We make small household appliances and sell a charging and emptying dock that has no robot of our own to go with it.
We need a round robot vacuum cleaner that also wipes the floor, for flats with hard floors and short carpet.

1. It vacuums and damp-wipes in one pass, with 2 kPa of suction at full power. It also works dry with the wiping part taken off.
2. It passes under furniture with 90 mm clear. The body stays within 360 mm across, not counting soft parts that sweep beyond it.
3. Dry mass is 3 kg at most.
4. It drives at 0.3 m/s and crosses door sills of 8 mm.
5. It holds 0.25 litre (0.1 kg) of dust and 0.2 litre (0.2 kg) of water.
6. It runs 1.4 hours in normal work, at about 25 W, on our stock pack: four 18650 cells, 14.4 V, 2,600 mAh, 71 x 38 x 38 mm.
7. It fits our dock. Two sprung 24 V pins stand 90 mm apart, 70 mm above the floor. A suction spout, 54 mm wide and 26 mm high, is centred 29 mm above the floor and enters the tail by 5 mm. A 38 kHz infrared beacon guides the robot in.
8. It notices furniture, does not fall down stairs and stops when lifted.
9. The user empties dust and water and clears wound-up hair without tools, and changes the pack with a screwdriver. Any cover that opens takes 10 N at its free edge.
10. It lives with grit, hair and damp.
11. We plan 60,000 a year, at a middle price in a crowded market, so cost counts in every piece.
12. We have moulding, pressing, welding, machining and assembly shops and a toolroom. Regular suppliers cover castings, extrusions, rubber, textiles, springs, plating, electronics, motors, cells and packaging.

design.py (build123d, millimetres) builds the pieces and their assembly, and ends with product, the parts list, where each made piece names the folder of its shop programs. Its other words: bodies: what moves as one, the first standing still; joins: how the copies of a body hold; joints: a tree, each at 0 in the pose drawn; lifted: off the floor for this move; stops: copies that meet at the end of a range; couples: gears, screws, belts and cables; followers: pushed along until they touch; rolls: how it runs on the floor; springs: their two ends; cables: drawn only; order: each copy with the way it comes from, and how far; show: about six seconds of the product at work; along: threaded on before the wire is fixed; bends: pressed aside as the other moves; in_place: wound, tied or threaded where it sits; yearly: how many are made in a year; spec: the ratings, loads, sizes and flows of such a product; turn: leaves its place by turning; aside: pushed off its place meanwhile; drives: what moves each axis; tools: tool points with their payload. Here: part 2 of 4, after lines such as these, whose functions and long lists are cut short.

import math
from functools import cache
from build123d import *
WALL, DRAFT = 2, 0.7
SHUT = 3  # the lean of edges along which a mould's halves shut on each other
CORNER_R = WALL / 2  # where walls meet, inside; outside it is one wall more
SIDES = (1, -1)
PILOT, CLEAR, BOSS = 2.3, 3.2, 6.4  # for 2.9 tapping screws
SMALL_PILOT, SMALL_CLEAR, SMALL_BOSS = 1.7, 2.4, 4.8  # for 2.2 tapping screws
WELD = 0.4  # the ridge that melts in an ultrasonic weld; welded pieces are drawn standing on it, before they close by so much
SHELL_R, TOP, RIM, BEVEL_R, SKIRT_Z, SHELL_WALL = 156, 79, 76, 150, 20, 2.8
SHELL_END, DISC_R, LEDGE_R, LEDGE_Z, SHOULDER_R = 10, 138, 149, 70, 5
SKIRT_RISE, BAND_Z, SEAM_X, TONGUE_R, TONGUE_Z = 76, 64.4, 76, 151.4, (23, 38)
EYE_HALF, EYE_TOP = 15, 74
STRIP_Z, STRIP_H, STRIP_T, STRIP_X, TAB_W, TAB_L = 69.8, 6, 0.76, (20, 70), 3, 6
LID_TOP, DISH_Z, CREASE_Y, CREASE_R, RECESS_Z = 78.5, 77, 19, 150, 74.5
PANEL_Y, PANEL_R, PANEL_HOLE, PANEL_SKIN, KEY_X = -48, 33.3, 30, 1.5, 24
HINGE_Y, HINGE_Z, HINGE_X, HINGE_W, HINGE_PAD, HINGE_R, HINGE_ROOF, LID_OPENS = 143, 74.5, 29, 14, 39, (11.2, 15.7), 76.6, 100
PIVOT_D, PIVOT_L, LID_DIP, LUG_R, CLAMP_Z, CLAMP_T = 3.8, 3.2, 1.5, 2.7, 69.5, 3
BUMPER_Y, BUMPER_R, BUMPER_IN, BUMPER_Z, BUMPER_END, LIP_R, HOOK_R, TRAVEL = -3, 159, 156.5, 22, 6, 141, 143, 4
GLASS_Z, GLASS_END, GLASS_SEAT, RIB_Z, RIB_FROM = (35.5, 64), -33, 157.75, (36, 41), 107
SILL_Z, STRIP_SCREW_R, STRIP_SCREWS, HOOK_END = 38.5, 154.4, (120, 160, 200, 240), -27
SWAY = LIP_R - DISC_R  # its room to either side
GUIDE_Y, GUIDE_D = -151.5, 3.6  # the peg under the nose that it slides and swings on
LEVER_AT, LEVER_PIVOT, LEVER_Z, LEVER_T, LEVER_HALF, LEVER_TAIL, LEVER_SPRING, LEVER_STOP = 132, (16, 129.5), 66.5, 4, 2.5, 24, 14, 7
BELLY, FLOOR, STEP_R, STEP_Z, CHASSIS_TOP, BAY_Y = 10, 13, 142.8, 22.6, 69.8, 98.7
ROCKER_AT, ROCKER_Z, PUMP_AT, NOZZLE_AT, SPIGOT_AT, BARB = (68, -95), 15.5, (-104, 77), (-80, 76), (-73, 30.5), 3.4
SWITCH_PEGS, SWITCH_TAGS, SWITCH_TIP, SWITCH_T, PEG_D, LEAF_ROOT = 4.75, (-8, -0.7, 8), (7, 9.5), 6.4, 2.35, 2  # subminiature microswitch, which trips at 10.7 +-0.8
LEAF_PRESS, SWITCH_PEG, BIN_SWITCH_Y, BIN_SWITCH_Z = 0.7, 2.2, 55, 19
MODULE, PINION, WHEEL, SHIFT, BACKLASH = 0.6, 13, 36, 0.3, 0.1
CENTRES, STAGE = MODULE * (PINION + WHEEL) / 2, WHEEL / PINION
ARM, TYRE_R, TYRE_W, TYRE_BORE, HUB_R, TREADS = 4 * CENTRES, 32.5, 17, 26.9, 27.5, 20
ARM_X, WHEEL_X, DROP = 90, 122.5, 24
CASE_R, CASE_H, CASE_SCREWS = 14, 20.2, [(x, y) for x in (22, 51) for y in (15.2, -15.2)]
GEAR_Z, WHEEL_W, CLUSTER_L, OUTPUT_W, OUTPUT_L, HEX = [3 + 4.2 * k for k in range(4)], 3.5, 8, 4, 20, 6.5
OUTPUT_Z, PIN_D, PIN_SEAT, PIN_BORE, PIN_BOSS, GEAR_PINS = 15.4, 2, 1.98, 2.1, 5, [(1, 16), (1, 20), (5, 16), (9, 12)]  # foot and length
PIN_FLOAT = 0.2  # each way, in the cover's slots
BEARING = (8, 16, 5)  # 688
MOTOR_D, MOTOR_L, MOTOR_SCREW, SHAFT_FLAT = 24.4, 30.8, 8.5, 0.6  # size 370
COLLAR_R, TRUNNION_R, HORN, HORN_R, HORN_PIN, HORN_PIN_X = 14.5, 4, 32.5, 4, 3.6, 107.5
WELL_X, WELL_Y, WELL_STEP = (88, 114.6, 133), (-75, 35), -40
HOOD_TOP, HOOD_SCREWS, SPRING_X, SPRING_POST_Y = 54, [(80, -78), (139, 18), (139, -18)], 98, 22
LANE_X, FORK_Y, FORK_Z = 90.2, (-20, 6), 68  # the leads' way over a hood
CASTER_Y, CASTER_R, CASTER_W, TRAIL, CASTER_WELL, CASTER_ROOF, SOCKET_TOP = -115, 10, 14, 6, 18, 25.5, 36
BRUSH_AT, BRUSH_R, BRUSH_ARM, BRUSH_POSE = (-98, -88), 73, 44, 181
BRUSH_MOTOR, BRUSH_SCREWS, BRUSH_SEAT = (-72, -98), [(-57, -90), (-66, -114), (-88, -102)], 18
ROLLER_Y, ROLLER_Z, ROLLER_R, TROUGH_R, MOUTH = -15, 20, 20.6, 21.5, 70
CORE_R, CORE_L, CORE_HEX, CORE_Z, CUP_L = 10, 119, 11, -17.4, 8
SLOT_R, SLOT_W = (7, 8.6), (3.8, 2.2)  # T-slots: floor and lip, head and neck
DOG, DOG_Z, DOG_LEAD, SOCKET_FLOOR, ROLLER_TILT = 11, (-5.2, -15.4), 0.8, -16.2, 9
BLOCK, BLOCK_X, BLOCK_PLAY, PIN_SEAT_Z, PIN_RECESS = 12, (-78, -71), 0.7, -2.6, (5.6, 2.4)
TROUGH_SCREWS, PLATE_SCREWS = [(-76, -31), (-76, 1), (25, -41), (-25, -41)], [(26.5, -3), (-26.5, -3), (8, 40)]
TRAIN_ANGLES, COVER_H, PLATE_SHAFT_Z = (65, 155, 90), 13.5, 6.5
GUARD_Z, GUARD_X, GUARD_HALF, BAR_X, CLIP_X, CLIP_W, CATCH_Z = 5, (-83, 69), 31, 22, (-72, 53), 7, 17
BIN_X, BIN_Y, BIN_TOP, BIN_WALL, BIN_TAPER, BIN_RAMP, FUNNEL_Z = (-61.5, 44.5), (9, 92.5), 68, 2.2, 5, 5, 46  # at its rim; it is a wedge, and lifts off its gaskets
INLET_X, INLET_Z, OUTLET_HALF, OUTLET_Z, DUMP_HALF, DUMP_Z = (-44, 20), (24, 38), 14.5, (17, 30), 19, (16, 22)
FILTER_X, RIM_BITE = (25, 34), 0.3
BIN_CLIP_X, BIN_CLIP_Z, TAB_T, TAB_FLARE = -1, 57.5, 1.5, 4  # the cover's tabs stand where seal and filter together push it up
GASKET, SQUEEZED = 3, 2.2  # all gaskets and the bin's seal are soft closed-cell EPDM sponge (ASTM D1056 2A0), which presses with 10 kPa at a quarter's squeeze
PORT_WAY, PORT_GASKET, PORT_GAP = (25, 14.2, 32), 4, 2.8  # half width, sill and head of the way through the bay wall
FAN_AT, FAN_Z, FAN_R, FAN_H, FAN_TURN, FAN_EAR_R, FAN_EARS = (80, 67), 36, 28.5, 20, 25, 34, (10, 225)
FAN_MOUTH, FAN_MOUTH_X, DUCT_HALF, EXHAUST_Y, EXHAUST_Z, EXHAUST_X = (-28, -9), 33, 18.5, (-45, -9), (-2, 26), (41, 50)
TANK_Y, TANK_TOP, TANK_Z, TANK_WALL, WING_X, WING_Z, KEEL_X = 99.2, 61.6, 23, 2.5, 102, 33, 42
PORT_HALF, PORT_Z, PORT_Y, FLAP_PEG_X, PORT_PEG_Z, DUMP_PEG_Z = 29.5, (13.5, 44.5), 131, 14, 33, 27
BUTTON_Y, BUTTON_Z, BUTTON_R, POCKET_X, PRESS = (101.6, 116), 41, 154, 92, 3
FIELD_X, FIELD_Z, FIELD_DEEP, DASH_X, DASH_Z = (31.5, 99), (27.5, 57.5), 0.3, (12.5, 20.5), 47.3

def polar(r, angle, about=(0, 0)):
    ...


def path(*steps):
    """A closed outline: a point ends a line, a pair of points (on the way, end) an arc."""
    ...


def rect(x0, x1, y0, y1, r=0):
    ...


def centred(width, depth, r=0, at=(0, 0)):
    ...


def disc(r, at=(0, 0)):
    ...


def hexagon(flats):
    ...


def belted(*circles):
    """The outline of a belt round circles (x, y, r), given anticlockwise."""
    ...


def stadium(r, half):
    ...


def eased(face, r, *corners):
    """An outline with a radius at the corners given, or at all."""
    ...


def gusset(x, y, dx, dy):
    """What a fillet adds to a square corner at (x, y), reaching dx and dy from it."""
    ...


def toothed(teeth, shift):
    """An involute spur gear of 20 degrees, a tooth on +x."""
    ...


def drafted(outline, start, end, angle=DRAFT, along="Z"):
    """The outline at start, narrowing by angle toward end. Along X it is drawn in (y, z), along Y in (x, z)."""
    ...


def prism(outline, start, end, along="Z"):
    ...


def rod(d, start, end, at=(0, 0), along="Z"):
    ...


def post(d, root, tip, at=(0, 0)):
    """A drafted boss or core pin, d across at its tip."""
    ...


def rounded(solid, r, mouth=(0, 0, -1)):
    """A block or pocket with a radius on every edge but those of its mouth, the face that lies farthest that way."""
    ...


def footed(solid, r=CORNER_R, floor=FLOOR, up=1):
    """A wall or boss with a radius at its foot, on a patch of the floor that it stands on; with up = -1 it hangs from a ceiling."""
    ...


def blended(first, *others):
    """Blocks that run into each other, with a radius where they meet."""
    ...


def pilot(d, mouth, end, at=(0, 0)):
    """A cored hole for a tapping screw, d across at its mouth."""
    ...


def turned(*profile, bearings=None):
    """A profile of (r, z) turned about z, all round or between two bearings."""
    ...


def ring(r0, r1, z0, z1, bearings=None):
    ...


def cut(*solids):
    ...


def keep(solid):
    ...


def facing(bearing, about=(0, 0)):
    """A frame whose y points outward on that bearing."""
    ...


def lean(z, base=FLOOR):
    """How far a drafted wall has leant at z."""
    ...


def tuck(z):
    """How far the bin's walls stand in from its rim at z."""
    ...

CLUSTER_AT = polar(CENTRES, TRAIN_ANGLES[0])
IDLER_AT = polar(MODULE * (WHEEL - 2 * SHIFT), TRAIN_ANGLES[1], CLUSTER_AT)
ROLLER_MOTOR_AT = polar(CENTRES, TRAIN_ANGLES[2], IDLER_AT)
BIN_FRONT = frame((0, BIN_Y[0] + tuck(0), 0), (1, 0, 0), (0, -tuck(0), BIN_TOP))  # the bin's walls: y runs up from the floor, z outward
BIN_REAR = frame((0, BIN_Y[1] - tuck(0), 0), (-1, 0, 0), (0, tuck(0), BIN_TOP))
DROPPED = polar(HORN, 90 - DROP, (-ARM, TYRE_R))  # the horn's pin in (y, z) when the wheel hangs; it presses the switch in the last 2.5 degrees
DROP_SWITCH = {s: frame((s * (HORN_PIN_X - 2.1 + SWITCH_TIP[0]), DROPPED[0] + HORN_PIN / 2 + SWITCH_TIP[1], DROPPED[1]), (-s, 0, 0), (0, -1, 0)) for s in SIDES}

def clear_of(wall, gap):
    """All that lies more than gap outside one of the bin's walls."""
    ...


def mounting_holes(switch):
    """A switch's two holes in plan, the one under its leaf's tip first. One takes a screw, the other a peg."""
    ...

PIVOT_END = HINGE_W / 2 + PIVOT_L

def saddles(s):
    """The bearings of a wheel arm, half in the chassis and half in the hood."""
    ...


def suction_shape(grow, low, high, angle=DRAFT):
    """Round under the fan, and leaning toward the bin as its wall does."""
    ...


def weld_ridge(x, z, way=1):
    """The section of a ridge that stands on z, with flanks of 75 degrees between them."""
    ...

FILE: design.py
@cache
def make_hinge_arm():
    """A gooseneck with a pivot on each side, welded to the lid on the bench. Open, its spoke lies flat under the shell."""
    under, (inner, outer), stop, eye, along = LID_TOP - WALL - WELD - HINGE_Z, HINGE_R, HINGE_ROOF - HINGE_Z, PIVOT_D / 2 + 0.15, 180 + LID_OPENS
    on_stop = lambda reach: polar(reach, along, polar(stop, along - 90))
    heel, corner = polar(outer, 287), polar(outer, 191)
    with BuildPart() as arm:
        with BuildSketch(mode=Mode.PRIVATE) as outline:
            add(path((-math.sqrt(inner**2 - under**2), under), (polar(inner, 215), on_stop(math.sqrt(inner**2 - stop**2))), on_stop(4), polar(eye, 185), (polar(eye, 90), polar(eye, 10)),
                     heel, (polar(outer, 240), corner), (-HINGE_PAD, -0.2), (-HINGE_PAD, under), *[point for k in range(4) for point in weld_ridge(2 - HINGE_PAD + 7 * k, under)]))
            fillet([vertices().sort_by_distance(at)[0] for at in (heel, corner)], 3)
        add([drafted(outline.sketch, 0, s * HINGE_W / 2, 0.6) for s in SIDES])
        add([post(PIVOT_D, s * (HINGE_W / 2 - 0.5), s * PIVOT_END) for s in SIDES])
        cut(*[post(2, s * (HINGE_W / 2 + 1), s * 1.2, polar(14.4, 183)) for s in SIDES])
    return arm.part


@cache
def make_hinge_clamp():
    """Its fork carries one pivot.."""
    axis, r, tip = HINGE_Z - CLAMP_Z, PIVOT_D / 2 + 0.15, LUG_R + PIVOT_L
    with BuildPart() as clamp:
        add([drafted(path((tip, -3.5), (tip, 3.5), (LUG_R, 3.5), (0, LUG_R), ((-LUG_R, 0), (0, -LUG_R)), (LUG_R, -3.5)), 0, -CLAMP_T), drafted(rect(LUG_R + 0.1, tip, -3.5, 3.5), 0, axis + 0.4)])
        cut(prism(path((-r - 0.1, axis + 2), (-r, axis), ((0, axis - r), (r, axis)), (r + 0.1, axis + 2)), LUG_R, tip + 1, "X"), rod(SMALL_CLEAR, -CLAMP_T, 0))
    return clamp.part


@cache
def make_key_panel():
    """A plain face over two touch keys; z = 0 is its seat."""
    high, skin = DISH_Z - RECESS_Z, PANEL_SKIN
    with BuildPart() as panel:
        with BuildSketch(Plane.XZ):
            Polygon((0, high), (0, high - skin), (PANEL_HOLE - 1.5, high - skin), (PANEL_HOLE - 1.4, -1.8), (PANEL_HOLE - 0.4, -1.8), (PANEL_HOLE - 0.1, -1.4), (PANEL_HOLE - 0.1, 0), (PANEL_R, 0),
                    (PANEL_R, high - 0.4), (PANEL_R - 0.4, high), align=None)
        revolve()
        add(prism(centred(2.9, 2.4, 0, (0, PANEL_HOLE + 0.5)), -1.8, 0.5))  # a key against turning
    return panel.part


@cache
def make_rear_window():
    outer = SHELL_R + lean(RIM, BAND_Z)
    with BuildPart() as window:
        add(turned((SHELL_R - SHELL_WALL + 0.1, BAND_Z), (outer, BAND_Z), (SHELL_R, EYE_TOP), (SHELL_R - SHELL_WALL + 0.25, EYE_TOP), bearings=(-10, 10)))
        keep(drafted(rect(-EYE_HALF + 0.4, EYE_HALF - 0.4, 140, 170), BAND_Z, EYE_TOP))
    return window.part


STRIP_R = SHELL_R + lean(RIM, STRIP_Z - STRIP_H / 2)
STRIP_BEND = 0.75


def strip_bends():
    """Centre and bearing of the two bends between the strip's face and its tabs."""
    xs = STRIP_X[0] + STRIP_T + STRIP_BEND, STRIP_X[1] - STRIP_T - STRIP_BEND
    return [((x, math.sqrt((STRIP_R - STRIP_BEND) ** 2 - x * x)), math.degrees(math.asin(x / (STRIP_R - STRIP_BEND)))) for x in xs]


@cache
def make_charging_strip():
    """Built in its place on the left of the tail, z = 0 at its middle."""
    (near, a), (far, b) = strip_bends()
    sides = [[(near[0] - r, near[1] - TAB_L), (near[0] - r, near[1]), (polar(r, 135 - a / 2, near), polar(r, 90 - a, near)), (polar(STRIP_R - STRIP_BEND + r, 90 - (a + b) / 2), polar(r, 90 - b, far)),
              (polar(r, 45 - b / 2, far), (far[0] + r, far[1])), (far[0] + r, far[1] - TAB_L)] for r in (STRIP_BEND, STRIP_BEND + STRIP_T)]
    start, up, first, face, second, end = sides[1]
    chord = math.dist(near, far) * STRIP_R / (STRIP_R - STRIP_BEND)
    with BuildPart() as strip:
        add(prism(path(*sides[0], end, second[1], (second[0], face[1]), (face[0], first[1]), (first[0], up), start), -STRIP_H / 2, STRIP_H / 2))
        keep(facing((a + b) / 2) * prism(rect(-chord / 2 - 0.4, chord / 2 + 0.4, -STRIP_H / 2, STRIP_H / 2, STRIP_H / 2 - 0.1) + centred(80, TAB_W), STRIP_R - 3.2, 170, "Y") + prism(centred(200, 400), -TAB_W / 2, TAB_W / 2))
    return strip.part


# Bumper, built about its own centre


def bumper_ends():
    return drafted(rect(-200, 200, -200, BUMPER_END), BUMPER_Z, TOP + 1)


def glass_outline(grow=0):
    return rect(-200, GLASS_END + grow, GLASS_Z[0] - grow, GLASS_Z[1] + grow, 5 + grow)


def glass_rebate(reach=165):
    return ring(GLASS_SEAT, reach, 0, TOP) & prism(glass_outline(0.15), -reach, reach, "X")


def bumper_openings(reach=165):
    """The openings behind the window band: in the nose, on the left, on the right."""
    z = SILL_Z, GLASS_Z[1] - 3
    return [prism(rect(-104, 104, *z), -110, -reach, "Y"), *[prism(rect(-104, GLASS_END - 4, *z), s * 112, s * reach, "X") for s in SIDES]]


def bumper_room():
    low, hook = BUMPER_Z - 1, LEDGE_Z + WALL + 0.1
    return turned((0, low), (BUMPER_IN, low), (BUMPER_IN - lean(73.5, low), 73.5), (BUMPER_IN - 2, 75.1), (HOOK_R, 76.3), (HOOK_R - 0.1, hook), (0, hook))


def under_lip():
    return turned((0, SILL_Z), (BUMPER_IN - lean(SILL_Z, BUMPER_Z - 1), SILL_Z), (BUMPER_IN - lean(73.5, BUMPER_Z - 1), 73.5), (BUMPER_IN - 2, 75.1), (HOOK_R, 76.3), (LIP_R - 1, 76.6), (0, 76.6))


def over_bosses():
    """The way out, toward the tail, for the steel over the screw bosses; it leaves gaps in the hook."""
    return [under_lip() & drafted(centred(11, 100, 0, (STRIP_SCREW_R * math.sin(math.radians(a)), 50)), 40, -170, 0.5, "Y") for a in STRIP_SCREWS]


def hook_ends():
    """The outer gaps cross the hook at a slant."""
    x = STRIP_SCREW_R * math.sin(math.radians(STRIP_SCREWS[0]))
    return [under_lip() & drafted(rect(s * x, s * LIP_R, HOOK_END - 10, HOOK_END), SILL_Z, TOP) for s in SIDES]


@cache
def make_bumper():
    with BuildPart() as bumper:
        add(turned((LIP_R - 0.1, BUMPER_Z), (BUMPER_R + lean(74, BUMPER_Z), BUMPER_Z), (BUMPER_R, 74), ((BUMPER_R - 0.8, 76), (BUMPER_R - 2.8, 77)), (LIP_R + 0.5, LID_TOP), (LIP_R, LID_TOP - 0.5), (LIP_R - 0.1, 72)))
        keep(bumper_ends())
        cut(bumper_room(), *over_bosses(), *hook_ends(), *[prism(gusset(s * (LIP_R - 0.3), BUMPER_END - 0.5, s * 4, -4), LEDGE_Z, TOP) for s in SIDES])
        add([facing(a) * drafted(path((-2.4, BUMPER_IN + 0.5), (-2.4, STRIP_SCREW_R), ((0, STRIP_SCREW_R - 2.4), (2.4, STRIP_SCREW_R)), (2.4, BUMPER_IN + 0.5)), SILL_Z, BUMPER_Z) for a in STRIP_SCREWS])
        cut(glass_rebate(), *bumper_openings(), *[facing(a) * pilot(SMALL_PILOT, BUMPER_Z, SILL_Z - 3, (0, STRIP_SCREW_R)) for a in STRIP_SCREWS])
    return bumper.part


GLASS_R = 159.8


@cache
def make_window_band():
    (low, high), part, inner = GLASS_Z, RIB_Z[1], GLASS_SEAT + 0.03
    with BuildPart() as band:
        add(turned((inner + lean(part, low), low), (GLASS_R - lean(part, low), low), (GLASS_R, part), (GLASS_R - lean(high, part), high), (inner + lean(high, part), high), (inner, part)))
        keep(prism(glass_outline(), -170, 170, "X"))
    return band.part


@cache
def make_bumper_rib():
    low, high = RIB_Z
    with BuildPart() as rib:
        add(turned((GLASS_R - lean(high, low), low), (GLASS_R + 1.2, low + 0.2), (GLASS_R + 2, low + 1.1), (GLASS_R + 2, high - 1.1), (GLASS_R + 1.2, high - 0.2), (GLASS_R, high), bearings=(RIB_FROM, 360 - RIB_FROM)))
    return rib.part


@cache
def make_bumper_strip():
    """It reaches under the chassis' ledge; its inner edge ends the bumper's travel and leaves it room to either side, and its slot runs on the peg."""
    outer, inner, top = BUMPER_R + lean(74, BUMPER_Z) - 0.3, STEP_R + TRAVEL + BUMPER_Y, BUMPER_Z
    with BuildPart() as strip:
        add(turned((0, top), (0, top - WALL), (outer - 2, top - WALL), (outer, top - 0.6), (outer, top)))
        keep(drafted(rect(-200, 200, -200, BUMPER_END), top, top - 5))
        cut(prism(stadium(inner, SWAY + STEP_R - inner), top - WALL, top), *[facing(a) * rod(SMALL_CLEAR, top - 3, top, (0, STRIP_SCREW_R)) for a in STRIP_SCREWS])
        cut(facing(90, (0, GUIDE_Y - BUMPER_Y - TRAVEL / 2)) * prism(stadium(GUIDE_D / 2 + 0.2, TRAVEL / 2 + 0.3), top - WALL, top))
    return strip.part


@cache
def make_bumper_lever():
    """A bell crank: the finger bears on the bumper."""
    x, tip = -LEVER_PIVOT[0], BUMPER_IN - lean(LEVER_Z + LEVER_T / 2, BUMPER_Z - 1) - LEVER_PIVOT[1] - LEVER_HALF
    with BuildPart() as lever:
        with BuildSketch():
            add([rect(x - 3.5, 0, -LEVER_HALF, LEVER_HALF), belted((x, 0, LEVER_HALF - 0.1), (x, tip, LEVER_HALF)), belted((0, 0, LEVER_HALF), (0, -LEVER_TAIL - 2, LEVER_HALF))])
            Circle(4.6)
            Circle(2.6, mode=Mode.SUBTRACT)
        extrude(amount=LEVER_T / 2, both=True)
        add(rod(3.6, 0, -LEVER_HALF - 4, (x, 0), "Y"))
    return lever.part


# Gears, wheel modules and caster


@cache
def make_pinion():
    with BuildPart() as pinion:
        add(prism(toothed(PINION, SHIFT), 0, 4.5))
        cut(prism(disc(PIN_SEAT / 2) & rect(-2, SHAFT_FLAT, -2, 2), 0, 4.5))
    return pinion.part


def web_recess(top, hub):
    return ring(hub, 8, top - 1.3, top)


@cache
def make_cluster_gear():
    with BuildPart() as gear:
        add([prism(toothed(WHEEL, -SHIFT), 0, WHEEL_W), prism(toothed(PINION, SHIFT), WHEEL_W, CLUSTER_L)])
        cut(web_recess(WHEEL_W, 5.2), rod(PIN_BORE, 0, CLUSTER_L))
    return gear.part


@cache
def make_zinc_gear():
    """The cluster gear of each last stage, die-cast and greased: its pinion sees 70 MPa at the motor's current limit."""
    with BuildPart() as gear:
        add([drafted(toothed(WHEEL, -SHIFT), 0, WHEEL_W, 0.5), drafted(toothed(PINION, SHIFT), WHEEL_W, CLUSTER_L, 0.5)])
        cut(turned((5.1, WHEEL_W), (5.3, WHEEL_W - 1.3), (7.8, WHEEL_W - 1.3), (8, WHEEL_W)), rod(PIN_BORE, 0, CLUSTER_L))
    return gear.part


@cache
def make_idler_gear():
    with BuildPart() as gear:
        add(prism(toothed(WHEEL, -SHIFT), 0, WHEEL_W))
        cut(web_recess(WHEEL_W, 3.2), rod(PIN_BORE, 0, WHEEL_W))
    return gear.part


JOURNAL_L = 6.3


@cache
def make_output_gear():
    """Gear, journal for a 688 bearing and drive hexagon; a blind bore shuts in its pin, another takes the hub's screw."""
    shoulder = CASE_H - OUTPUT_Z
    end, journal = shoulder + BEARING[2] - 0.1, BEARING[0] / 2 + 0.02
    with BuildPart() as gear:
        add([prism(toothed(WHEEL, -SHIFT), 0, OUTPUT_W), turned((0, 1), (5, 1), (5, shoulder), (journal, shoulder), (journal, end - 0.3), (journal - 0.3, end), (0, end)),
             drafted(hexagon(HEX), end - 0.5, OUTPUT_L)])
        cut(web_recess(OUTPUT_W, 5.5), rod(PIN_BORE, 0, JOURNAL_L), pilot(PILOT, OUTPUT_L, JOURNAL_L + 1.4))
    return gear.part


def case_outline(r):
    return belted((0, 0, r), (ARM, 0, r))


def bearing_seat(mouth, way):
    """A 688's seat with its lead-in and eight crush ribs, and the hole through its shoulder."""
    r, deep = BEARING[1] / 2 + 0.08, mouth + way * BEARING[2]
    ribs = [facing(45 * k) * prism(rect(-0.7, 0.7, BEARING[1] / 2 - 0.045, r + 1), mouth + way * 0.6, deep) for k in range(8)]
    return turned((0, mouth - way * 0.5), (r + 0.3, mouth - way * 0.5), (r + 0.3, mouth), (r, mouth + way * 0.4), (r, deep), (6, deep), (6, deep + way * 3), (0, deep + way * 3)) - ribs


def motor_holes(at, screws):
    return [rod(6.5, -1, WALL + 0.5, at), *[rod(CLEAR, -1, WALL + 0.5, polar(MOTOR_SCREW, screws + a, at)) for a in (0, 180)]]


def gear_case(s):
    """The swinging arm: z = 0 is the motor's face, and the horn for the spring points to s * y."""
    tops = [z - 0.15 for z in (*GEAR_Z[:3], OUTPUT_Z)]
    with BuildPart() as case:
        add([drafted(case_outline(CASE_R + 0.2), 0, CASE_H), *[post(SMALL_BOSS, 0, CASE_H, at) for at in CASE_SCREWS],
             drafted(path((-HORN_R, s * 12.5), (HORN_R, s * 12.5), (HORN_R, s * HORN), ((0, s * (HORN + HORN_R)), (-HORN_R, s * HORN))), 0, 4),
             post(HORN_PIN, 1, HORN_PIN_X - ARM_X, (0, s * HORN)),
             turned((12.5, -6), (COLLAR_R - 0.4, -6), (COLLAR_R, -5.6), (COLLAR_R, -1.8), (15.3, -1.8), (15.3, 0.5), (12.4 - CORNER_R, 0.5), (12.4 - CORNER_R, 0),
                    (polar(CORNER_R, 45, (12.4 - CORNER_R, -CORNER_R)), (12.4, -CORNER_R)))])
        cut(rounded(drafted(case_outline(CASE_R - WALL - 0.2), WALL, CASE_H + 1, -DRAFT), CORNER_R, (0, 0, 1)), *[post(5.8, WALL + 2, WALL, (0, k * MOTOR_SCREW)) for k in SIDES])  # flat seats for the motor's screws
        add([post(PIN_BOSS, 1, top, (CENTRES * (k + 1), 0)) for k, top in enumerate(tops)])
        cut(*[rod(PIN_SEAT, foot, top, (CENTRES * (k + 1), 0)) for k, (top, (foot, _)) in enumerate(zip(tops, GEAR_PINS))], *motor_holes((0, 0), 90),
            *[post(2.4, 0, foot - 1.2, (CENTRES * (k + 1), 0)) for k, (foot, _) in enumerate(GEAR_PINS) if foot > WALL],
            *[hole for at in CASE_SCREWS for hole in (pilot(SMALL_PILOT, CASE_H, CASE_H - 8, at), post(SMALL_PILOT + 0.3, 0, CASE_H - 9.5, at))])
    return case.part


@cache
def make_left_gear_case():
    return gear_case(1)


@cache
def make_right_gear_case():
    with BuildPart() as case:
        add(mirror(make_left_gear_case(), Plane.XZ, mode=Mode.PRIVATE))
    return case.part


@cache
def make_gear_cover():
    """z = 0 lies on the case. It carries the trunnion and the wheel's bearing, and shuts in the pins and the pinion.
    The last pin, beside the bearing, locates it in a round hole; the other two lie in slots along the train, which take their load across it."""
    tips, keeper = [z + CLUSTER_L + 0.15 - CASE_H for z in GEAR_Z[:3]], GEAR_Z[0] + 4.4 - CASE_H
    thrust, seat = WELL_X[1] - 0.2 - ARM_X - CASE_H, (PIN_D + 0.05) / 2
    slot = stadium(seat, PIN_FLOAT)
    with BuildPart() as cover:
        with BuildSketch():
            add(case_outline(CASE_R))
            with Locations(*CASE_SCREWS):
                Circle(2.7)
        extrude(amount=WALL)
        add([prism(case_outline(CASE_R - WALL - 0.15), -0.7, 0) - prism(case_outline(CASE_R - WALL - 1.3), -1, 0) - prism(rect(ARM - 22, 80, -20, 20), -1, 0),
             turned((0, 1), (6, 1), (6, thrust), (TRUNNION_R, thrust), (TRUNNION_R, thrust + 3), (TRUNNION_R - 0.4, thrust + 3.4), (0, thrust + 3.4)),
             post(20, 1, BEARING[2] + 1.5, (ARM, 0)), post(PIN_BOSS, 1, keeper), *[post(PIN_BOSS, 1, tip, (CENTRES * (k + 1), 0)) for k, tip in enumerate(tips)]])
        cut(Pos(ARM, 0) * bearing_seat(0, 1), post(4, thrust + 4, WALL), post(2.4, WALL, -1.6, (CENTRES, 0)), post(2.6, keeper, keeper + 4.2), post(2.4, WALL, keeper + 5.8),
            *[Pos(CENTRES * (k + 1), 0) * prism(hole, tip, sum(pin) + 0.2 - CASE_H) for k, (hole, tip, pin) in enumerate(zip((slot, slot, disc(seat)), tips, GEAR_PINS))],
            *[rod(SMALL_CLEAR, -1, WALL, at) for at in CASE_SCREWS])
    return cover.part


HUB_WEB = OUTPUT_Z + OUTPUT_L + 0.1 + ARM_X - WHEEL_X
HUB_FLANGE = 1.2 - TYRE_W / 2


def hub_seat(r=HUB_R):
    """The rim with six keys, which the tyre is stretched over."""
    outline = disc(r) + [Rot(0, 0, 60 * k) * rect(r - 1, r + 1, -1.5, 1.5) for k in range(6)]
    return drafted(outline, HUB_FLANGE, TYRE_W / 2)


@cache
def make_wheel_hub():
    half, face = TYRE_W / 2, CASE_H + BEARING[2] + ARM_X - WHEEL_X
    with BuildPart() as hub:
        add([hub_seat(), rod(2 * HUB_R + 4, -half, HUB_FLANGE)])
        cut(post(2 * (HUB_R - WALL) - 0.3, -half - 1, HUB_WEB), post(2 * (HUB_R - WALL) - 0.3, half + 1, HUB_WEB + WALL))
        add([post(10.4, HUB_WEB + 1, face), post(10, HUB_WEB + 1, half - 0.5)])
        fillet(hub.edges().filter_by(GeomType.CIRCLE).filter_by_position(Axis.Z, HUB_WEB - 0.1, HUB_WEB + WALL + 0.1), CORNER_R)
        add([Rot(0, 0, 60 * k) * drafted(rect(4.5, HUB_R - 1.5, -0.7, 0.7), HUB_WEB + 1, half - 0.7) for k in range(6)])
        cut(drafted(hexagon(HEX + 0.1), face - 0.1, HUB_WEB), rod(CLEAR, 0, half), post(7, half, HUB_WEB + WALL))
    return hub.part


@cache
def make_tyre():
    half = TYRE_W / 2
    mid = (HUB_FLANGE + half) / 2
    with BuildPart() as tyre:
        add(turned((0, HUB_FLANGE), (TYRE_R - 1, HUB_FLANGE), (TYRE_R, HUB_FLANGE + 1), (TYRE_R, half - 1), (TYRE_R - 1, half), (0, half)))
        cut(hub_seat(TYRE_BORE), *[Rot(0, 0, 360 / TREADS * (k + shift)) * prism(rect(TYRE_R - 1.8, TYRE_R + 1, -1.8, 1.8), mid + s * 0.8, s * 10) for k in range(TREADS) for s, shift in ((1, 0.25), (-1, 0.75))])
    return tyre.part


def hood_shape(grow):
    """The left hood, inside (0) or outside (WALL): a box over the arm, an arch over the wheel."""
    (x0, x1, x2), (y0, y1), low = WELL_X, WELL_Y, TYRE_R - (grow == 0)
    arch = rod(2 * (38.3 + grow), x1 - 5, x2 + 5, ((WELL_STEP + y1) / 2, TYRE_R - 3.5), "X")
    blocks = drafted(rect(x0 - grow, x1 + grow, y0 - grow, y1 + grow), low, HOOD_TOP - WALL + grow), arch & drafted(rect(x1 - 1.5 - grow, x2 + grow, -60, 60), low, 75)
    return [rounded(block, CORNER_R + grow) for block in blocks]


def hood_room():
    """With the slot whose ends stop the horn."""
    rear = (HOOD_TOP - TYRE_R) * math.tan(math.radians(DROP)) + HORN_R / math.cos(math.radians(DROP))
    return [*hood_shape(0), prism(rect(ARM_X - 0.6, HORN_PIN_X + 0.8, -ARM - HORN_R, -ARM + rear), HOOD_TOP - 3, HOOD_TOP)]


@cache
def make_left_hood():
    (fx, fy), *outboard = HOOD_SCREWS
    spring_z, switch_seat, (switch_peg, switch_screw) = TYRE_R + HORN, DROPPED[1] - SWITCH_T / 2, mounting_holes(DROP_SWITCH[1])
    with BuildPart() as hood:
        add([blended(*hood_shape(WALL)), post(SMALL_BOSS, HOOD_TOP - 6, switch_seat, switch_screw), prism(rect(fx - 3.3, WELL_X[0] + 4, fy - 3.3, fy + 3.8, 2), TYRE_R, TYRE_R + WALL),
             *[prism(rect(WELL_X[2] + 0.5, x + 3.3, y - 3.3, y + 3.3, 1), TYRE_R, TYRE_R + WALL) for x, y in outboard]])
        add([drafted(centred(1.7, 5, 0, (LANE_X + s * 2.95, y)), HOOD_TOP - 3, FORK_Z) for s in SIDES for y in FORK_Y])  # forks that keep the leads off the spring
        cut(*hood_room(), *saddles(1))
        add([post(5.6, HOOD_TOP - 1, spring_z - 3.4, (SPRING_X, SPRING_POST_Y)), post(4.3, HOOD_TOP, spring_z + 3.5, (SPRING_X, SPRING_POST_Y)),
             post(3.8, HOOD_TOP - 1, switch_seat, switch_peg), rod(SWITCH_PEG, HOOD_TOP, switch_seat + 4, switch_peg)])
        # A rib that takes the spring's pull
        add(prism(path((-24, HOOD_TOP - 0.5), (SPRING_POST_Y - 14, spring_z - 5), (SPRING_POST_Y + 4, spring_z - 5), (WELL_Y[1] - 1, HOOD_TOP - 0.5)), SPRING_X - 2, SPRING_X + 2, "X")
            & drafted(centred(1.8, 200, 0, (SPRING_X, 0)), HOOD_TOP - 1, spring_z))
        cut(pilot(SMALL_PILOT, switch_seat, HOOD_TOP - 6, switch_screw), pilot(SMALL_PILOT, spring_z + 3.5, HOOD_TOP + 2, (SPRING_X, SPRING_POST_Y)), *[rod(CLEAR, TYRE_R, TYRE_R + WALL, at) for at in HOOD_SCREWS])
    return hood.part


@cache
def make_right_hood():
    with BuildPart() as hood:
        add(mirror(make_left_hood(), Plane.YZ, mode=Mode.PRIVATE))
    return hood.part


FORK_TOP, STEM_D, STEM_FOOT, GROOVE_Z = CASTER_ROOF - 1, 4, 20.7, SOCKET_TOP - 0.4


@cache
def make_caster_fork():
    """On its swivel axis, z = 0 at the floor. The roller's pin turns in seats that are open below; a sprung finger beside each lets it snap in and out."""
    cheek, plate, r = CASTER_W / 2 + 0.2, FORK_TOP - WALL, 1.6
    side = path((TRAIL - 3.6, plate + 0.5), (TRAIL - 3.6, CASTER_R - 2.3), (polar(4, 290, (TRAIL, CASTER_R)), polar(4, 350, (TRAIL, CASTER_R))), (13, plate + 0.5))
    slit, catch = polar(r, 113), polar(r, 230)
    seat = Pos(TRAIL, CASTER_R) * path((r, -6), (r, 0), (polar(r, 56), slit), (slit[0], 9), ((-1.1, 9.5), (-r, 9)), (-r, 0), (polar(r, 205), catch), (catch[0], -1.7), (-2.4, -6))
    with BuildPart() as fork:
        add([rod(2 * CASTER_WELL - 2, plate, FORK_TOP), rod(7.5, STEM_FOOT - 0.2, FORK_TOP)])
        for s in SIDES:
            add(prism(side, s * 5, s * 12, "X") & drafted(rect(s * cheek, s * (cheek + 2.8), -20, 20), plate + 0.5, 0))
        cut(rod(STEM_D - 0.08, 0, FORK_TOP), prism(seat, -12, 12, "X"))
    return fork.part


@cache
def make_caster_roller():
    half = CASTER_W / 2
    with BuildPart() as roller:
        add(turned((1.51, -half), (CASTER_R - 1, -half), ((CASTER_R, 0), (CASTER_R - 1, half)), (1.51, half)))
        cut(*[turned((3.4, s * (half + 0.1)), (7.2, s * (half + 0.1)), (7, s), (3.6, s)) for s in SIDES])
    return roller.part


def stem_profile(groove):
    r, z = STEM_D / 2, GROOVE_Z
    neck = [(r, z), (1.4, z), (1.4, z + 1.4), (r, z + 1.4)] if groove else []
    return [(0, STEM_FOOT), (r - 0.3, STEM_FOOT), (r, STEM_FOOT + 0.3), (r, FORK_TOP), (3.5, FORK_TOP), (3.5, CASTER_ROOF), (r, CASTER_ROOF), *neck, (r, z + 2), (r - 0.3, z + 2.3), (0, z + 2.3)]


@cache
def make_caster_stem():
    with BuildPart() as stem:
        with BuildSketch(Plane.XZ):
            Polygon(*stem_profile(True), align=None)
        revolve()
    return stem.part


# Side brush

TUFT_ROOT, TUFT_Z, ARM_Z = BRUSH_ARM - 8, 3.4, 7
GRIP_Z = ARM_Z + 4.5  # where the hub snaps into the shaft's notched corners


def tuft():
    """A fan of nylon bristles along x."""
    sections = [(TUFT_ROOT, 2.6, 1.4, TUFT_Z), (BRUSH_ARM, 2.6, 1.4, TUFT_Z), (BRUSH_ARM + 14, 6, 2, 2.2), (BRUSH_R, 11, 1.8, 1)]
    return Solid.make_loft([(Plane.YZ.offset(x) * centred(w, h, 0, (0, z))).outer_wire() for x, w, h, z in sections], ruled=True)

@cache
def make_bristle_tuft():
    with BuildPart() as bristles:
        add(tuft())
        cut(*[Pos(BRUSH_ARM - 1, 0) * Rot(0, 0, a) * prism(rect(13, 40, -0.15, 0.15), 0, 6) for a in (-7, -3.5, 0, 3.5, 7)])
    return bristles.part


def brush_arm_side(low, high):
    """An arm's side view, between two heights about its middle line."""
    line = [(0, ARM_Z), (18, ARM_Z), (TUFT_ROOT - 2, TUFT_Z), (BRUSH_ARM, TUFT_Z)]
    return [(x, z + low) for x, z in line] + [(x, z + high) for x, z in line[::-1]]


@cache
def make_side_brush():
    """Hub and three soft arms, moulded over the tufts; z = 0 at the floor."""
    with BuildPart() as brush:
        add(turned((0, ARM_Z - 1.5), (11, ARM_Z - 1.5), (12, ARM_Z - 0.5), (12, ARM_Z + 1), (5.7, ARM_Z + 2), (5.5, BRUSH_SEAT - 2), (0, BRUSH_SEAT - 2)))
        add([Rot(0, 0, 120 * k) * prism(path(*brush_arm_side(-1.6, 1.6)), -2.5, 2.5, "Y") for k in range(3)])
        cut(*[Rot(0, 0, 120 * k) * tuft() for k in range(3)], drafted(centred(5.2, 5.2), BRUSH_SEAT - 2, ARM_Z + 2.5))
        add(turned((3, GRIP_Z), (3.7, GRIP_Z - 0.7), (4.5, GRIP_Z - 0.7), (4.5, GRIP_Z + 0.7), (3.7, GRIP_Z + 0.7)))  # a bead across the hole's corners
    return brush.part


# Roller unit


def trough_outline(r, low):
    """An arch in (y, z) over the roller's axis, its legs splayed for draft."""
    splay, axis = 1.5, (ROLLER_Y, ROLLER_Z)
    foot = r / math.cos(math.radians(splay)) + (ROLLER_Z - low) * math.tan(math.radians(splay))
    return path((ROLLER_Y - foot, low), (ROLLER_Y + foot, low), polar(r, splay, axis), (polar(r, 90, axis), polar(r, 180 - splay, axis)))


def trough_shape(grow):
    """Inside (0) or outside (WALL) of the housing: trough, throat to the bin, pocket for the bearing block."""
    low, open_end = FLOOR - (grow == 0), MOUTH + 3 * (grow == 0)
    trough = (prism(trough_outline(TROUGH_R + grow, low), -MOUTH - 5, open_end, "X") & drafted(rect(-MOUTH - grow, 100, -60, 60), low, 60)).solid()
    throat = drafted(rect(INLET_X[0] - 2 - grow, INLET_X[1] + 2 + grow, ROLLER_Y, BIN_Y[1]), low, INLET_Z[1] + 2 + grow) & clear_of(BIN_FRONT, SQUEEZED + WALL - grow)
    pocket = drafted(rect(BLOCK_X[0] - BLOCK_PLAY - grow, -MOUTH + 5, ROLLER_Y - BLOCK / 2 - 0.25 - grow, ROLLER_Y + BLOCK / 2 + 0.25 + grow), low, ROLLER_Z + BLOCK / 2 + 0.05 + grow)
    end = trough.faces().sort_by(Axis.X)[0].edges().sort_by(Axis.Z)[1:]
    return [trough.fillet(CORNER_R + grow, end), rounded(throat, CORNER_R), rounded(pocket, CORNER_R + grow)]  # outside, the throat keeps its flat for the gasket


def inlet_window(start, end):
    """Between two distances behind the bin's front wall."""
    y = BIN_Y[0] + tuck(sum(INLET_Z) / 2)
    return prism(rect(*INLET_X, *INLET_Z, 2), y + start, y + end, "Y")


def plate_pilots(reach):
    return [rod(SMALL_PILOT, MOUTH - 7, reach, (ROLLER_Y + u, ROLLER_Z + v), "X") for u, v in PLATE_SCREWS[:2]]


@cache
def make_roller_housing():
    with BuildPart() as housing:
        add([blended(*trough_shape(WALL)), *[post(BOSS, FLOOR, FLOOR + 9.5, at) for at in TROUGH_SCREWS],
             *[drafted(rect(x, -MOUTH - 1, y - 0.8, y + 0.8), FLOOR, FLOOR + 8) for x, y in TROUGH_SCREWS[:2]],
             *[drafted(rect(MOUTH - 8, MOUTH + 1, ROLLER_Y + math.copysign(TROUGH_R + 1, u), ROLLER_Y + u + math.copysign(2.3, u)), FLOOR, ROLLER_Z + v + 2.3) for u, v in PLATE_SCREWS[:2]]])
        cut(*trough_shape(0), prism(rect(MOUTH, 90, -60, 60), 0, 60), inlet_window(-5.5, 0), *plate_pilots(MOUTH), *[pilot(PILOT, FLOOR, FLOOR + 8.3, at) for at in TROUGH_SCREWS])
    return housing.part


def train_outline(r):
    return belted(*[(*at, r) for at in ((0, 0), CLUSTER_AT, ROLLER_MOTOR_AT, IDLER_AT)])


def plate_outline():
    rear, front, top = PLATE_SCREWS
    return belted((0, 0, CASE_R + 0.3), (*rear, 3.8), (*top, 3.8), (*ROLLER_MOTOR_AT, CASE_R + 0.3), (*front, 3.8))


ROLLER_BEARING_Z = PLATE_SHAFT_Z - (CASE_H - OUTPUT_Z)
ROLLER_GEAR_TOP = PLATE_SHAFT_Z - OUTPUT_W + CLUSTER_L


@cache
def make_roller_gear_plate():
    """It closes the trough's end and carries motor, pins and bearing; z points outboard."""
    tops = [(CLUSTER_AT, ROLLER_GEAR_TOP - CLUSTER_L - 0.15), (IDLER_AT, ROLLER_GEAR_TOP - WHEEL_W - 0.15)]
    with BuildPart() as plate:
        add([prism(plate_outline(), 0, WALL), post(20, 1, ROLLER_BEARING_Z - BEARING[2] - 1.5), post(SMALL_BOSS, 1, -5, PLATE_SCREWS[2]), *[post(PIN_BOSS, 1, top, at) for at, top in tops],
             *[post(4, 1, -1.3, at) for at, _ in tops], prism(train_outline(CASE_R - WALL - 0.1), 1, WALL + 0.4) - prism(train_outline(CASE_R - WALL - 1.2), 0, 3)])
        cut(bearing_seat(ROLLER_BEARING_Z, -1), *motor_holes(ROLLER_MOTOR_AT, 0), *[rod(PIN_SEAT, 0, top, at) for at, top in tops],
            *[rod(SMALL_CLEAR, -1, WALL, at) for at in PLATE_SCREWS[:2]], rod(SMALL_PILOT, -6, WALL, PLATE_SCREWS[2]))
    return plate.part


@cache
def make_roller_gear_cover():
    roof = COVER_H - WALL
    tips = [((0, 0), PLATE_SHAFT_Z + 0.15, PIN_SEAT), (CLUSTER_AT, ROLLER_GEAR_TOP + 0.15, PIN_D + 0.05), (IDLER_AT, ROLLER_GEAR_TOP + 0.15, PIN_D + 0.05)]
    with BuildPart() as cover:
        add([prism(plate_outline(), WALL, 2 * WALL), footed(rounded(drafted(train_outline(CASE_R), 2 * WALL - 0.5, COVER_H), CORNER_R + WALL), floor=2 * WALL) & prism(plate_outline(), WALL, COVER_H)])
        cut(rounded(drafted(train_outline(CASE_R - WALL), WALL, roof), CORNER_R))
        add([post(PIN_BOSS, roof + 1, tip, at) for at, tip, _ in tips])
        cut(*[rod(d, tip, roof + 1, at) for at, tip, d in tips], *[rod(SMALL_CLEAR, 0, 5, at) for at in PLATE_SCREWS])
    return cover.part


def tee(play, reach):
    """A T-slot on +x, or with play the root that slides into it."""
    (floor, lip), (head, neck) = SLOT_R, [w / 2 - play for w in SLOT_W]
    side = [(floor + play / 2, head), (lip - play / 2, head), (lip - play / 2, neck), (reach, neck)]
    return path(*[(x, -y) for x, y in side], *side[::-1])


@cache
def make_roller_core():
    """An extrusion with a hexagon bore and six T-slots, which the caps close."""
    with BuildPart() as core:
        with BuildSketch():
            Circle(CORE_R)
            add([hexagon(CORE_HEX), *[Rot(0, 0, 60 * k) * tee(0, CORE_R + 1) for k in range(6)]], mode=Mode.SUBTRACT)
        extrude(amount=-CORE_L)
    return core.part


HEX_TIP, CAP_D = PLATE_SHAFT_Z - OUTPUT_L, 28


@cache
def make_drive_dog():
    """A square on the whole length of the output gear's hexagon."""
    (root, tip), face = DOG_Z, ROLLER_BEARING_Z - BEARING[2]
    with BuildPart() as dog:
        add([drafted(centred(DOG, DOG, 1), root, tip, 1), rod(10.4, face, root)])
        chamfer(dog.faces().sort_by(Axis.Z)[0].edges(), DOG_LEAD - 0.1)
        cut(drafted(hexagon(HEX + 0.1), face, HEX_TIP - 0.1), rod(CLEAR, tip, face))
    return dog.part


@cache
def make_drive_cap():
    """Its square socket holds 8 of the dog, with just the play that lets the roller tilt out of the mouth."""
    floor, mouth = SOCKET_FLOOR - CORE_Z, CUP_L + WALL
    with BuildPart() as cap:
        add([post(2 * CORE_R - 0.2, CUP_L, 0), rod(CAP_D, CUP_L, mouth), drafted(hexagon(CORE_HEX - 0.06), 0, -7.2)])
        cut(drafted(centred(DOG + 0.8, DOG + 0.8, 1.4), floor, mouth, -1), post(7.4, floor, -8))
        chamfer(cap.faces().sort_by(Axis.Z)[-1].inner_wires()[0].edges(), DOG_LEAD)
    return cap.part


@cache
def make_idle_cap():
    with BuildPart() as cap:
        add([rod(CAP_D, 0, WALL), drafted(hexagon(CORE_HEX - 0.06), 0, -8.5), rod(6.5, 0, 4.4)])
        cut(rod(2.95, PIN_SEAT_Z, 5), post(6, -9, PIN_SEAT_Z - 1.5))
    return cap.part


@cache
def make_bearing_block():
    """The head of the roller's pin lies in its recess and keeps it on."""
    length = BLOCK_X[1] - BLOCK_X[0]
    with BuildPart() as block:
        add([drafted(centred(BLOCK, BLOCK, 2.5), CORNER_R, end, angle) for end, angle in ((length, DRAFT), (0, 45))])  # the bevel clears the pocket's radius
        cut(rod(3.15, 0, length), rod(PIN_RECESS[0], 0, PIN_RECESS[1]), *[rod(2, WALL, length, polar(5, 45 + 90 * k)) for k in range(4)])
    return block.part


BAR_GAPS = [MOUTH + CORE_Z - s * BAR_X for s in SIDES]


@cache
def make_roller_blade():
    """In its slot on +x; it reaches on over the drive cap, and is notched for the guard's bars."""
    with BuildPart() as blade:
        add([prism(tee(0.1, ROLLER_R), -0.1, 0.1 - CORE_L), prism(tee(0.1, ROLLER_R) & rect(CORE_R + 0.3, 30, -2, 2), -1, CUP_L - 0.3)])
        cut(*[prism(rect(12, 25, -z - 2.5, -z + 2.5, 1), -2, 2, "Y") for z in BAR_GAPS])
    return blade.part


@cache
def make_bristle_row():
    """A strip of nylon tufts that fan out to a V."""
    with BuildPart() as row:
        add(prism(tee(0.1, CORE_R + 0.6), -0.1, 0.1 - CORE_L))
        places = [z for z in range(4, CORE_L - 1, 4) if all(abs(z - gap) > 3.5 for gap in BAR_GAPS)]
        add([Pos(CORE_R + 0.3, 0, -z) * Rot(0, 0, 30 - 120 * abs(z / CORE_L - 0.5)) * Rot(0, 90, 0) * turned((0, 0), (0.7, 0), (1.5, 10.2), (0, 10.2)) for z in places])
    return row.part


GUARD_MOUTH = 19.5


def clip_outline(s):
    """The barb's back slopes at 45 degrees: it lets go at about 9 N."""
    y = lambda inset: ROLLER_Y + s * (GUARD_HALF - inset)
    return path((y(0.12), GUARD_Z + 1), (y(0), CATCH_Z), (y(-0.7), CATCH_Z + 0.7), (y(0.5), CATCH_Z + 3.3), (y(1.2), CATCH_Z + 3.3), (y(1.5), GUARD_Z + 1))


def at_clips(outline):
    """An outline in (y, z) as wide as the clips, which taper like the steel under their barbs."""
    return [prism(outline, x - CLIP_W, x + CLIP_W, "X") & drafted(centred(CLIP_W + 0.4, 120, 0, (x, 0)), GUARD_Z, 25, SHUT) for x in CLIP_X]


@cache
def make_brush_guard():
    (x0, x1), skin = GUARD_X, GUARD_Z + 1.8
    outline = lambda inset: rect(x0 + inset, x1 - inset, ROLLER_Y - GUARD_HALF + inset, ROLLER_Y + GUARD_HALF - inset, 4 - inset)
    mouth = lambda grow: rect(-MOUTH + 1 - grow, MOUTH - 5 + grow, ROLLER_Y - GUARD_MOUTH - grow, ROLLER_Y + GUARD_MOUTH + grow)
    with BuildPart() as guard:
        add(drafted(outline(0.1), GUARD_Z, BELLY))
        chamfer(guard.edges().group_by(Axis.Z)[0], 1)
        cut(drafted(outline(1.6), skin, BELLY + 1, -DRAFT), *[drafted(rect(x - CLIP_W / 2 - 1.3, x + CLIP_W / 2 + 1.3, -60, 60), skin, BELLY + 1, -DRAFT) for x in CLIP_X])
        cut(drafted(centred(6, 22, 0, (x0, ROLLER_Y)), skin, BELLY + 1, -DRAFT))  # for a fingernail
        add([drafted(mouth(1.5), GUARD_Z + 1, BELLY), drafted(rect(BLOCK_X[0] + 2.5, BLOCK_X[1] - 2.5, ROLLER_Y - 5, ROLLER_Y + 5), GUARD_Z + 1, ROLLER_Z - BLOCK / 2 - 0.15),
             *[clip for s in SIDES for clip in at_clips(clip_outline(s))]])
        cut(drafted(mouth(0), GUARD_Z, BELLY + 1, -DRAFT))
        add([prism(rect(s * BAR_X - 1, s * BAR_X + 1, ROLLER_Y - GUARD_MOUTH - 1, ROLLER_Y + GUARD_MOUTH + 1), GUARD_Z, skin) for s in SIDES])
    return guard.part


@cache
def make_squeegee():
    with BuildPart() as squeegee:
        with BuildSketch():
            add(rect(-MOUTH + 2, MOUTH - 6, 0.5, BELLY, 0.5))
            add([rect(s * BAR_X - 1.5, s * BAR_X + 1.5, 0, GUARD_Z + 2) for s in SIDES], mode=Mode.SUBTRACT)
        extrude(amount=1)
    return squeegee.part


# Dust bin and air path


def bin_outline(inset):
    return rect(BIN_X[0] + inset, BIN_X[1] - inset, BIN_Y[0] + inset, BIN_Y[1] - inset, 8 - inset)


def bin_shape(inset):
    """The wedge, or a room inset from it; the foot of the right wall is a ramp for the switch's lever."""
    x = BIN_X[0] + tuck(FLOOR) + BIN_RAMP + inset * math.sqrt(2)
    return drafted(bin_outline(inset), BIN_TOP, FLOOR + inset, BIN_TAPER) - prism(path((x, FLOOR), (x - 20, FLOOR + 20), (x - 20, FLOOR)), 0, 100, "Y")


def bin_ports(reach):
    """What is open in the front, rear and left walls: inlet, dump port and outlet."""
    rear, left = BIN_Y[1] - tuck(DUMP_Z[0]), BIN_X[1] - tuck(OUTLET_Z[0])
    return [inlet_window(3.2, -reach), prism(rect(-DUMP_HALF, DUMP_HALF, *DUMP_Z, 1.5), rear - 2.5, rear + reach, "Y"),
            prism(rect(FAN_AT[1] - OUTLET_HALF, FAN_AT[1] + OUTLET_HALF, *OUTLET_Z, 2), left - 2.5, left + reach, "X")]


def off_bin(s, out):
    """The y that lies so far outside the rim of the front (1) or rear (-1) wall."""
    return BIN_Y[s < 0] - s * out


def flap_pegs(y, z):
    """They locate a flap, whose top strip is bonded to the wall."""
    return [rod(2.9, y - 0.8, y + 2.2, (s * FLAP_PEG_X, z), "Y") for s in SIDES]


@cache
def make_dust_bin():
    (x0, x1), root = FILTER_X, FLOOR + BIN_WALL - 0.5
    with BuildPart() as dust_bin:
        add(bin_shape(0))
        cut(rounded(bin_shape(BIN_WALL), CORNER_R, (0, 0, 1)))
        # Guides for the filter, with ribs that crush its foam rim by 0.5
        add([drafted(rect(x, x + 2, off_bin(s, 0), off_bin(s, -10.5)), root, BIN_TOP - 14) & bin_shape(1) for x in (x0 - 2, x1) for s in SIDES])
        crush = prism(path((x0 - 1, root), (x0 + 0.7, root), (x0 + 0.5, 30), (x0 - 1, 38)), 0, 100, "Y")
        add([crush & drafted(centred(10, 1.6, 0, (x0, off_bin(s, -8.6))), root, 38) for s in SIDES])
        # Pegs for the dump flap, and barbs for the cover's tabs outside the seal
        add(flap_pegs(*tuple((BIN_REAR * Pos(0, DUMP_PEG_Z, 0.1)).position)[1:]))
        add([prism(path((off_bin(s, -1.5), BIN_CLIP_Z), (off_bin(s, 1.1), BIN_CLIP_Z), (off_bin(s, 1.1), BIN_CLIP_Z + 0.7), (off_bin(s, -1), BIN_CLIP_Z + 5.2)), BIN_CLIP_X - 5, BIN_CLIP_X + 5, "X") for s in SIDES])
        cut(*bin_ports(3))
    return dust_bin.part


SEAL_H = 2
BIN_COVER_Z = BIN_TOP + 0.72 * SEAL_H
TAB_FOOT = BIN_CLIP_Z - 3


def tab_windows(reach):
    return [prism(rect(BIN_CLIP_X - 5.5, BIN_CLIP_X + 5.5, BIN_CLIP_Z, BIN_CLIP_Z + 4.5), off_bin(s, 0), off_bin(s, reach), "Y") for s in SIDES]


@cache
def make_bin_cover():
    """The front tab flares into a catch for the thumb."""
    low, top, middle, out = BIN_COVER_Z, BIN_COVER_Z + BIN_WALL, (BIN_CLIP_X, sum(BIN_Y) / 2), TAB_T + 0.15
    tab = lambda s, near, far, z: drafted(rect(BIN_CLIP_X - 9, BIN_CLIP_X + 9, off_bin(s, near), off_bin(s, far)), top, z)
    flare = [(0.4, TAB_FOOT + 0.3), (TAB_FLARE + 0.4, TAB_FOOT - TAB_FLARE), (TAB_FLARE + TAB_T, TAB_FOOT - TAB_FLARE + 1), (1.2, TAB_FOOT + 1.6)]
    with BuildPart() as cover:
        add([prism(bin_outline(0), low, top), prism(bin_outline(BIN_WALL + 0.3), low - 2.8, low) - prism(bin_outline(BIN_WALL + 1.5), low - 3, low),
             rounded(drafted(centred(48, 42, 8, middle), low + 0.5, top - 13), CORNER_R + BIN_WALL, (0, 0, 1)), *[tab(s, near, out, z) for s in SIDES for near, z in ((-1, low), (0.15, TAB_FOOT))],
             prism(path(*[(off_bin(1, y), z) for y, z in flare]), -50, 50, "X") & tab(1, 0, 10, FUNNEL_Z)])
        fillet(cover.faces().filter_by(Plane.XY).filter_by_position(Axis.Z, low - 0.1, low + 0.1).sort_by(SortBy.AREA)[-1].inner_wires()[0].edges(), CORNER_R)
        pockets = drafted(centred(48 - 2 * BIN_WALL, 42 - 2 * BIN_WALL, 6.2, middle), top + 0.1, top - 13 + BIN_WALL) - drafted(centred(46, 2.2, 0, middle), top - 12, top + 1)  # the grip stands between them
        cut(*tab_windows(2), *[rounded(pocket, CORNER_R, (0, 0, 1)) for pocket in pockets.solids()])
    return cover.part


def make_bin_seal():
    return flat(bin_outline(0), SEAL_H, [bin_outline(BIN_WALL)])


@cache
def make_filter():
    """A pleated filter. Its foam rim is wider and taller than its room, and is drawn as fitted, a few tenths into the walls and the cover that squeeze it."""
    (x0, x1), (y0, y1), low, high = FILTER_X, BIN_Y, FLOOR + BIN_WALL, BIN_COVER_Z + RIM_BITE
    edge = lambda s, z, inset=0: (off_bin(s, RIM_BITE - BIN_WALL - tuck(z) - inset), z)
    outline = path(*[corner for s in SIDES for corner in [edge(s, low), edge(s, high - 3), edge(s, high - 3, 1.5), edge(s, high, 1.8)][::-s]])
    rim = prism(eased(outline, CORNER_R, *[edge(s, low) for s in SIDES]), x0 + 0.1, x1 - 0.1, "X")
    pleats = [(x0 + 1 + (x1 - x0 - 2.6) * (k % 2), y0 + 5 + (y1 - y0 - 10) * k / 28) for k in range(29)]
    with BuildPart() as filter_:
        add(rim)
        cut(prism(path(*[edge(s, z, 4) for s in SIDES for z in (high - 4, low + 2.5)[::s]]), x0, x1, "X"))
        add(prism(path(*pleats, *[(x + 0.6, y) for x, y in pleats[::-1]]), low + 1, high - 1) & rim)
    return filter_.part


def flat(outline, thickness, holes=()):
    """A die-cut piece."""
    with BuildPart() as piece:
        with BuildSketch():
            add(outline)
            if holes:
                add(holes, mode=Mode.SUBTRACT)
        extrude(amount=thickness)
    return piece.part


def make_inlet_flap():
    return flat(rect(INLET_X[0] - 2, INLET_X[1] + 2, INLET_Z[0] - 2, INLET_Z[1] + 8, 2), 0.5)


def make_dump_flap():
    return flat(rect(-DUMP_HALF - 3, DUMP_HALF + 3, DUMP_Z[0] - 2, DUMP_PEG_Z + 4.6, 2), 1, [disc(1.5, (s * FLAP_PEG_X, DUMP_PEG_Z)) for s in SIDES])


def make_port_flap():
    return flat(rect(-26, 26, PORT_Z[0] + 0.6, PORT_PEG_Z + 6, 3), 1, [disc(1.5, (s * FLAP_PEG_X, PORT_PEG_Z)) for s in SIDES])


def framing(x0, x1, y0, y1, thickness):
    """A gasket round an opening, as wide as it is thick."""
    return flat(rect(x0 - thickness, x1 + thickness, y0 - thickness, y1 + thickness, 3), thickness, [rect(x0, x1, y0, y1, 2)])


def make_inlet_gasket():
    return framing(*INLET_X, *INLET_Z, GASKET)


def make_outlet_gasket():
    return framing(-OUTLET_HALF, OUTLET_HALF, *OUTLET_Z, GASKET)


def make_dump_gasket():
    """An arch round the dump flap; it meets the bay wall's collar in the last 9 of the bin's way down, and presses the bin on its inlet gasket."""
    half, sill, head = PORT_WAY
    return flat(rect(-half - GASKET, half + GASKET, sill - 0.7, head + GASKET, 1), GASKET, [rect(-half, half, 0, head, 2)])


def make_port_gasket():
    """Round the tank's tunnel; with 6 N it also holds the tank back against its hooks."""
    half, sill, head = PORT_WAY
    return framing(-half, half, sill, head, PORT_GASKET)


def make_fan_gasket():
    return flat(disc(17.5), GASKET, [disc(13)])


def make_exhaust_foam():
    """Open-cell."""
    return flat(centred(EXHAUST_Y[1] - EXHAUST_Y[0] + 2, EXHAUST_Z[1] - EXHAUST_Z[0] + 2, 2), 8)


def make_battery_pad():
    return flat(centred(50, 24, 2), 2)


def make_felt_washer():
    return flat(disc(6.3), 2, [disc(3)])


def suction_window(reach):
    return prism(rect(FAN_AT[1] - OUTLET_HALF, FAN_AT[1] + OUTLET_HALF, *OUTLET_Z, 2), BIN_X[1] + SQUEEZED, reach, "X")


def suction_room():
    return suction_shape(-WALL, FLOOR - 0.5, FAN_Z - SQUEEZED - WALL)


@cache
def make_suction_duct():
    """It stands over a tongue on the floor, and the fan holds it down."""
    with BuildPart() as duct:
        add(suction_shape(0, FLOOR, FAN_Z - SQUEEZED))
        cut(suction_room(), rod(26, FLOOR, FAN_Z, FAN_AT), suction_window(0))
    return duct.part


def exhaust_shape(grow):
    """Inside (0) or outside: a sleeve on the fan's mouth, a flare, and a holder for the foam."""
    sleeve, holder, past = (*FAN_MOUTH, 0, FAN_H), (*EXHAUST_Y, *EXHAUST_Z), grow == 0
    rows = [(FAN_MOUTH_X - 4 - past, sleeve, -0.4), (FAN_MOUTH_X, sleeve, 0), (EXHAUST_X[0], holder, 0), (EXHAUST_X[1] + past, holder, 0.2)]
    return Solid.make_loft([(Plane.YZ.offset(x) * rect(a - g - grow, b + g + grow, c - g - grow, d + g + grow)).outer_wire() for x, (a, b, c, d), g in rows], ruled=True)


@cache
def make_exhaust_duct():
    with BuildPart() as duct:
        add(exhaust_shape(1.6))
        cut(exhaust_shape(0))
    return duct.part


# Water tank and mop


def tank_round(inset, low, bevel=0):
    """The tank's drafted outside, or a room inset from it."""
    r = lambda z: SHELL_R - inset - lean(TANK_TOP, z)
    foot = [(r(low) - bevel, low), (r(low + bevel), low + bevel)] if bevel else [(r(low), low)]
    top = TANK_TOP + (inset > 0)
    return turned((0, low), *foot, (r(top), top), (0, top)) & drafted(rect(-200, 200, TANK_Y + inset, 200), TANK_TOP + 1, 0)


def tank_port(reach):
    """The recess in the tail, and the tunnel from it to the bin's dump port."""
    recess = lambda sill, r: drafted(rect(-PORT_HALF + 0.3, PORT_HALF - 0.3, sill, PORT_Z[1] - 0.3, r), PORT_Y, reach, -DRAFT, "Y")
    return [rounded(recess(0, 0), CORNER_R, (0, 1, 0)) & drafted(rect(-PORT_HALF + 0.3, PORT_HALF - 0.3, PORT_Z[0] + 0.3, TOP, 1), PORT_Y, reach, -DRAFT, "Y"),
            drafted(rect(-DUMP_HALF - 4, DUMP_HALF + 4, DUMP_Z[0] - 1, TANK_Z, 1), PORT_Y + 1, TANK_Y - 1, DRAFT, "Y")]


def tank_fields(reach):
    """Shallow fields beside and over the port, and two dashes in the middle one."""
    (x0, x1), (low, high) = FIELD_X, FIELD_Z
    sunk = lambda outline, deep: prism(outline, TANK_Y + 15, reach, "Y") - tank_round(deep, TANK_Z)
    return [*[sunk(rect(s * x0, s * x1, low, TANK_TOP), FIELD_DEEP) for s in SIDES], sunk(rect(1.2 - x0, x0 - 1.2, PORT_Z[1] - 0.5, high), FIELD_DEEP),
            *[sunk(rect(s * DASH_X[0], s * DASH_X[1], DASH_Z - 0.6, DASH_Z + 0.6), 2 * FIELD_DEEP) for s in SIDES]]


def valve_hole(reach):
    return rod(7, TANK_Y + 4, reach, SPIGOT_AT, "Y")


def wing_outline(s, x):
    """The dry corner that holds a button, from x outward."""
    r, y = SHELL_R - WALL - 0.3, BUTTON_Y[0]
    far, rear = math.sqrt(r * r - y * y), math.sqrt(r * r - x * x)
    mid = polar(r, (math.degrees(math.atan2(y, far)) + math.degrees(math.atan2(rear, x))) / 2)
    return path((s * x, y), (s * far, y), ((s * mid[0], mid[1]), (s * x, rear)))
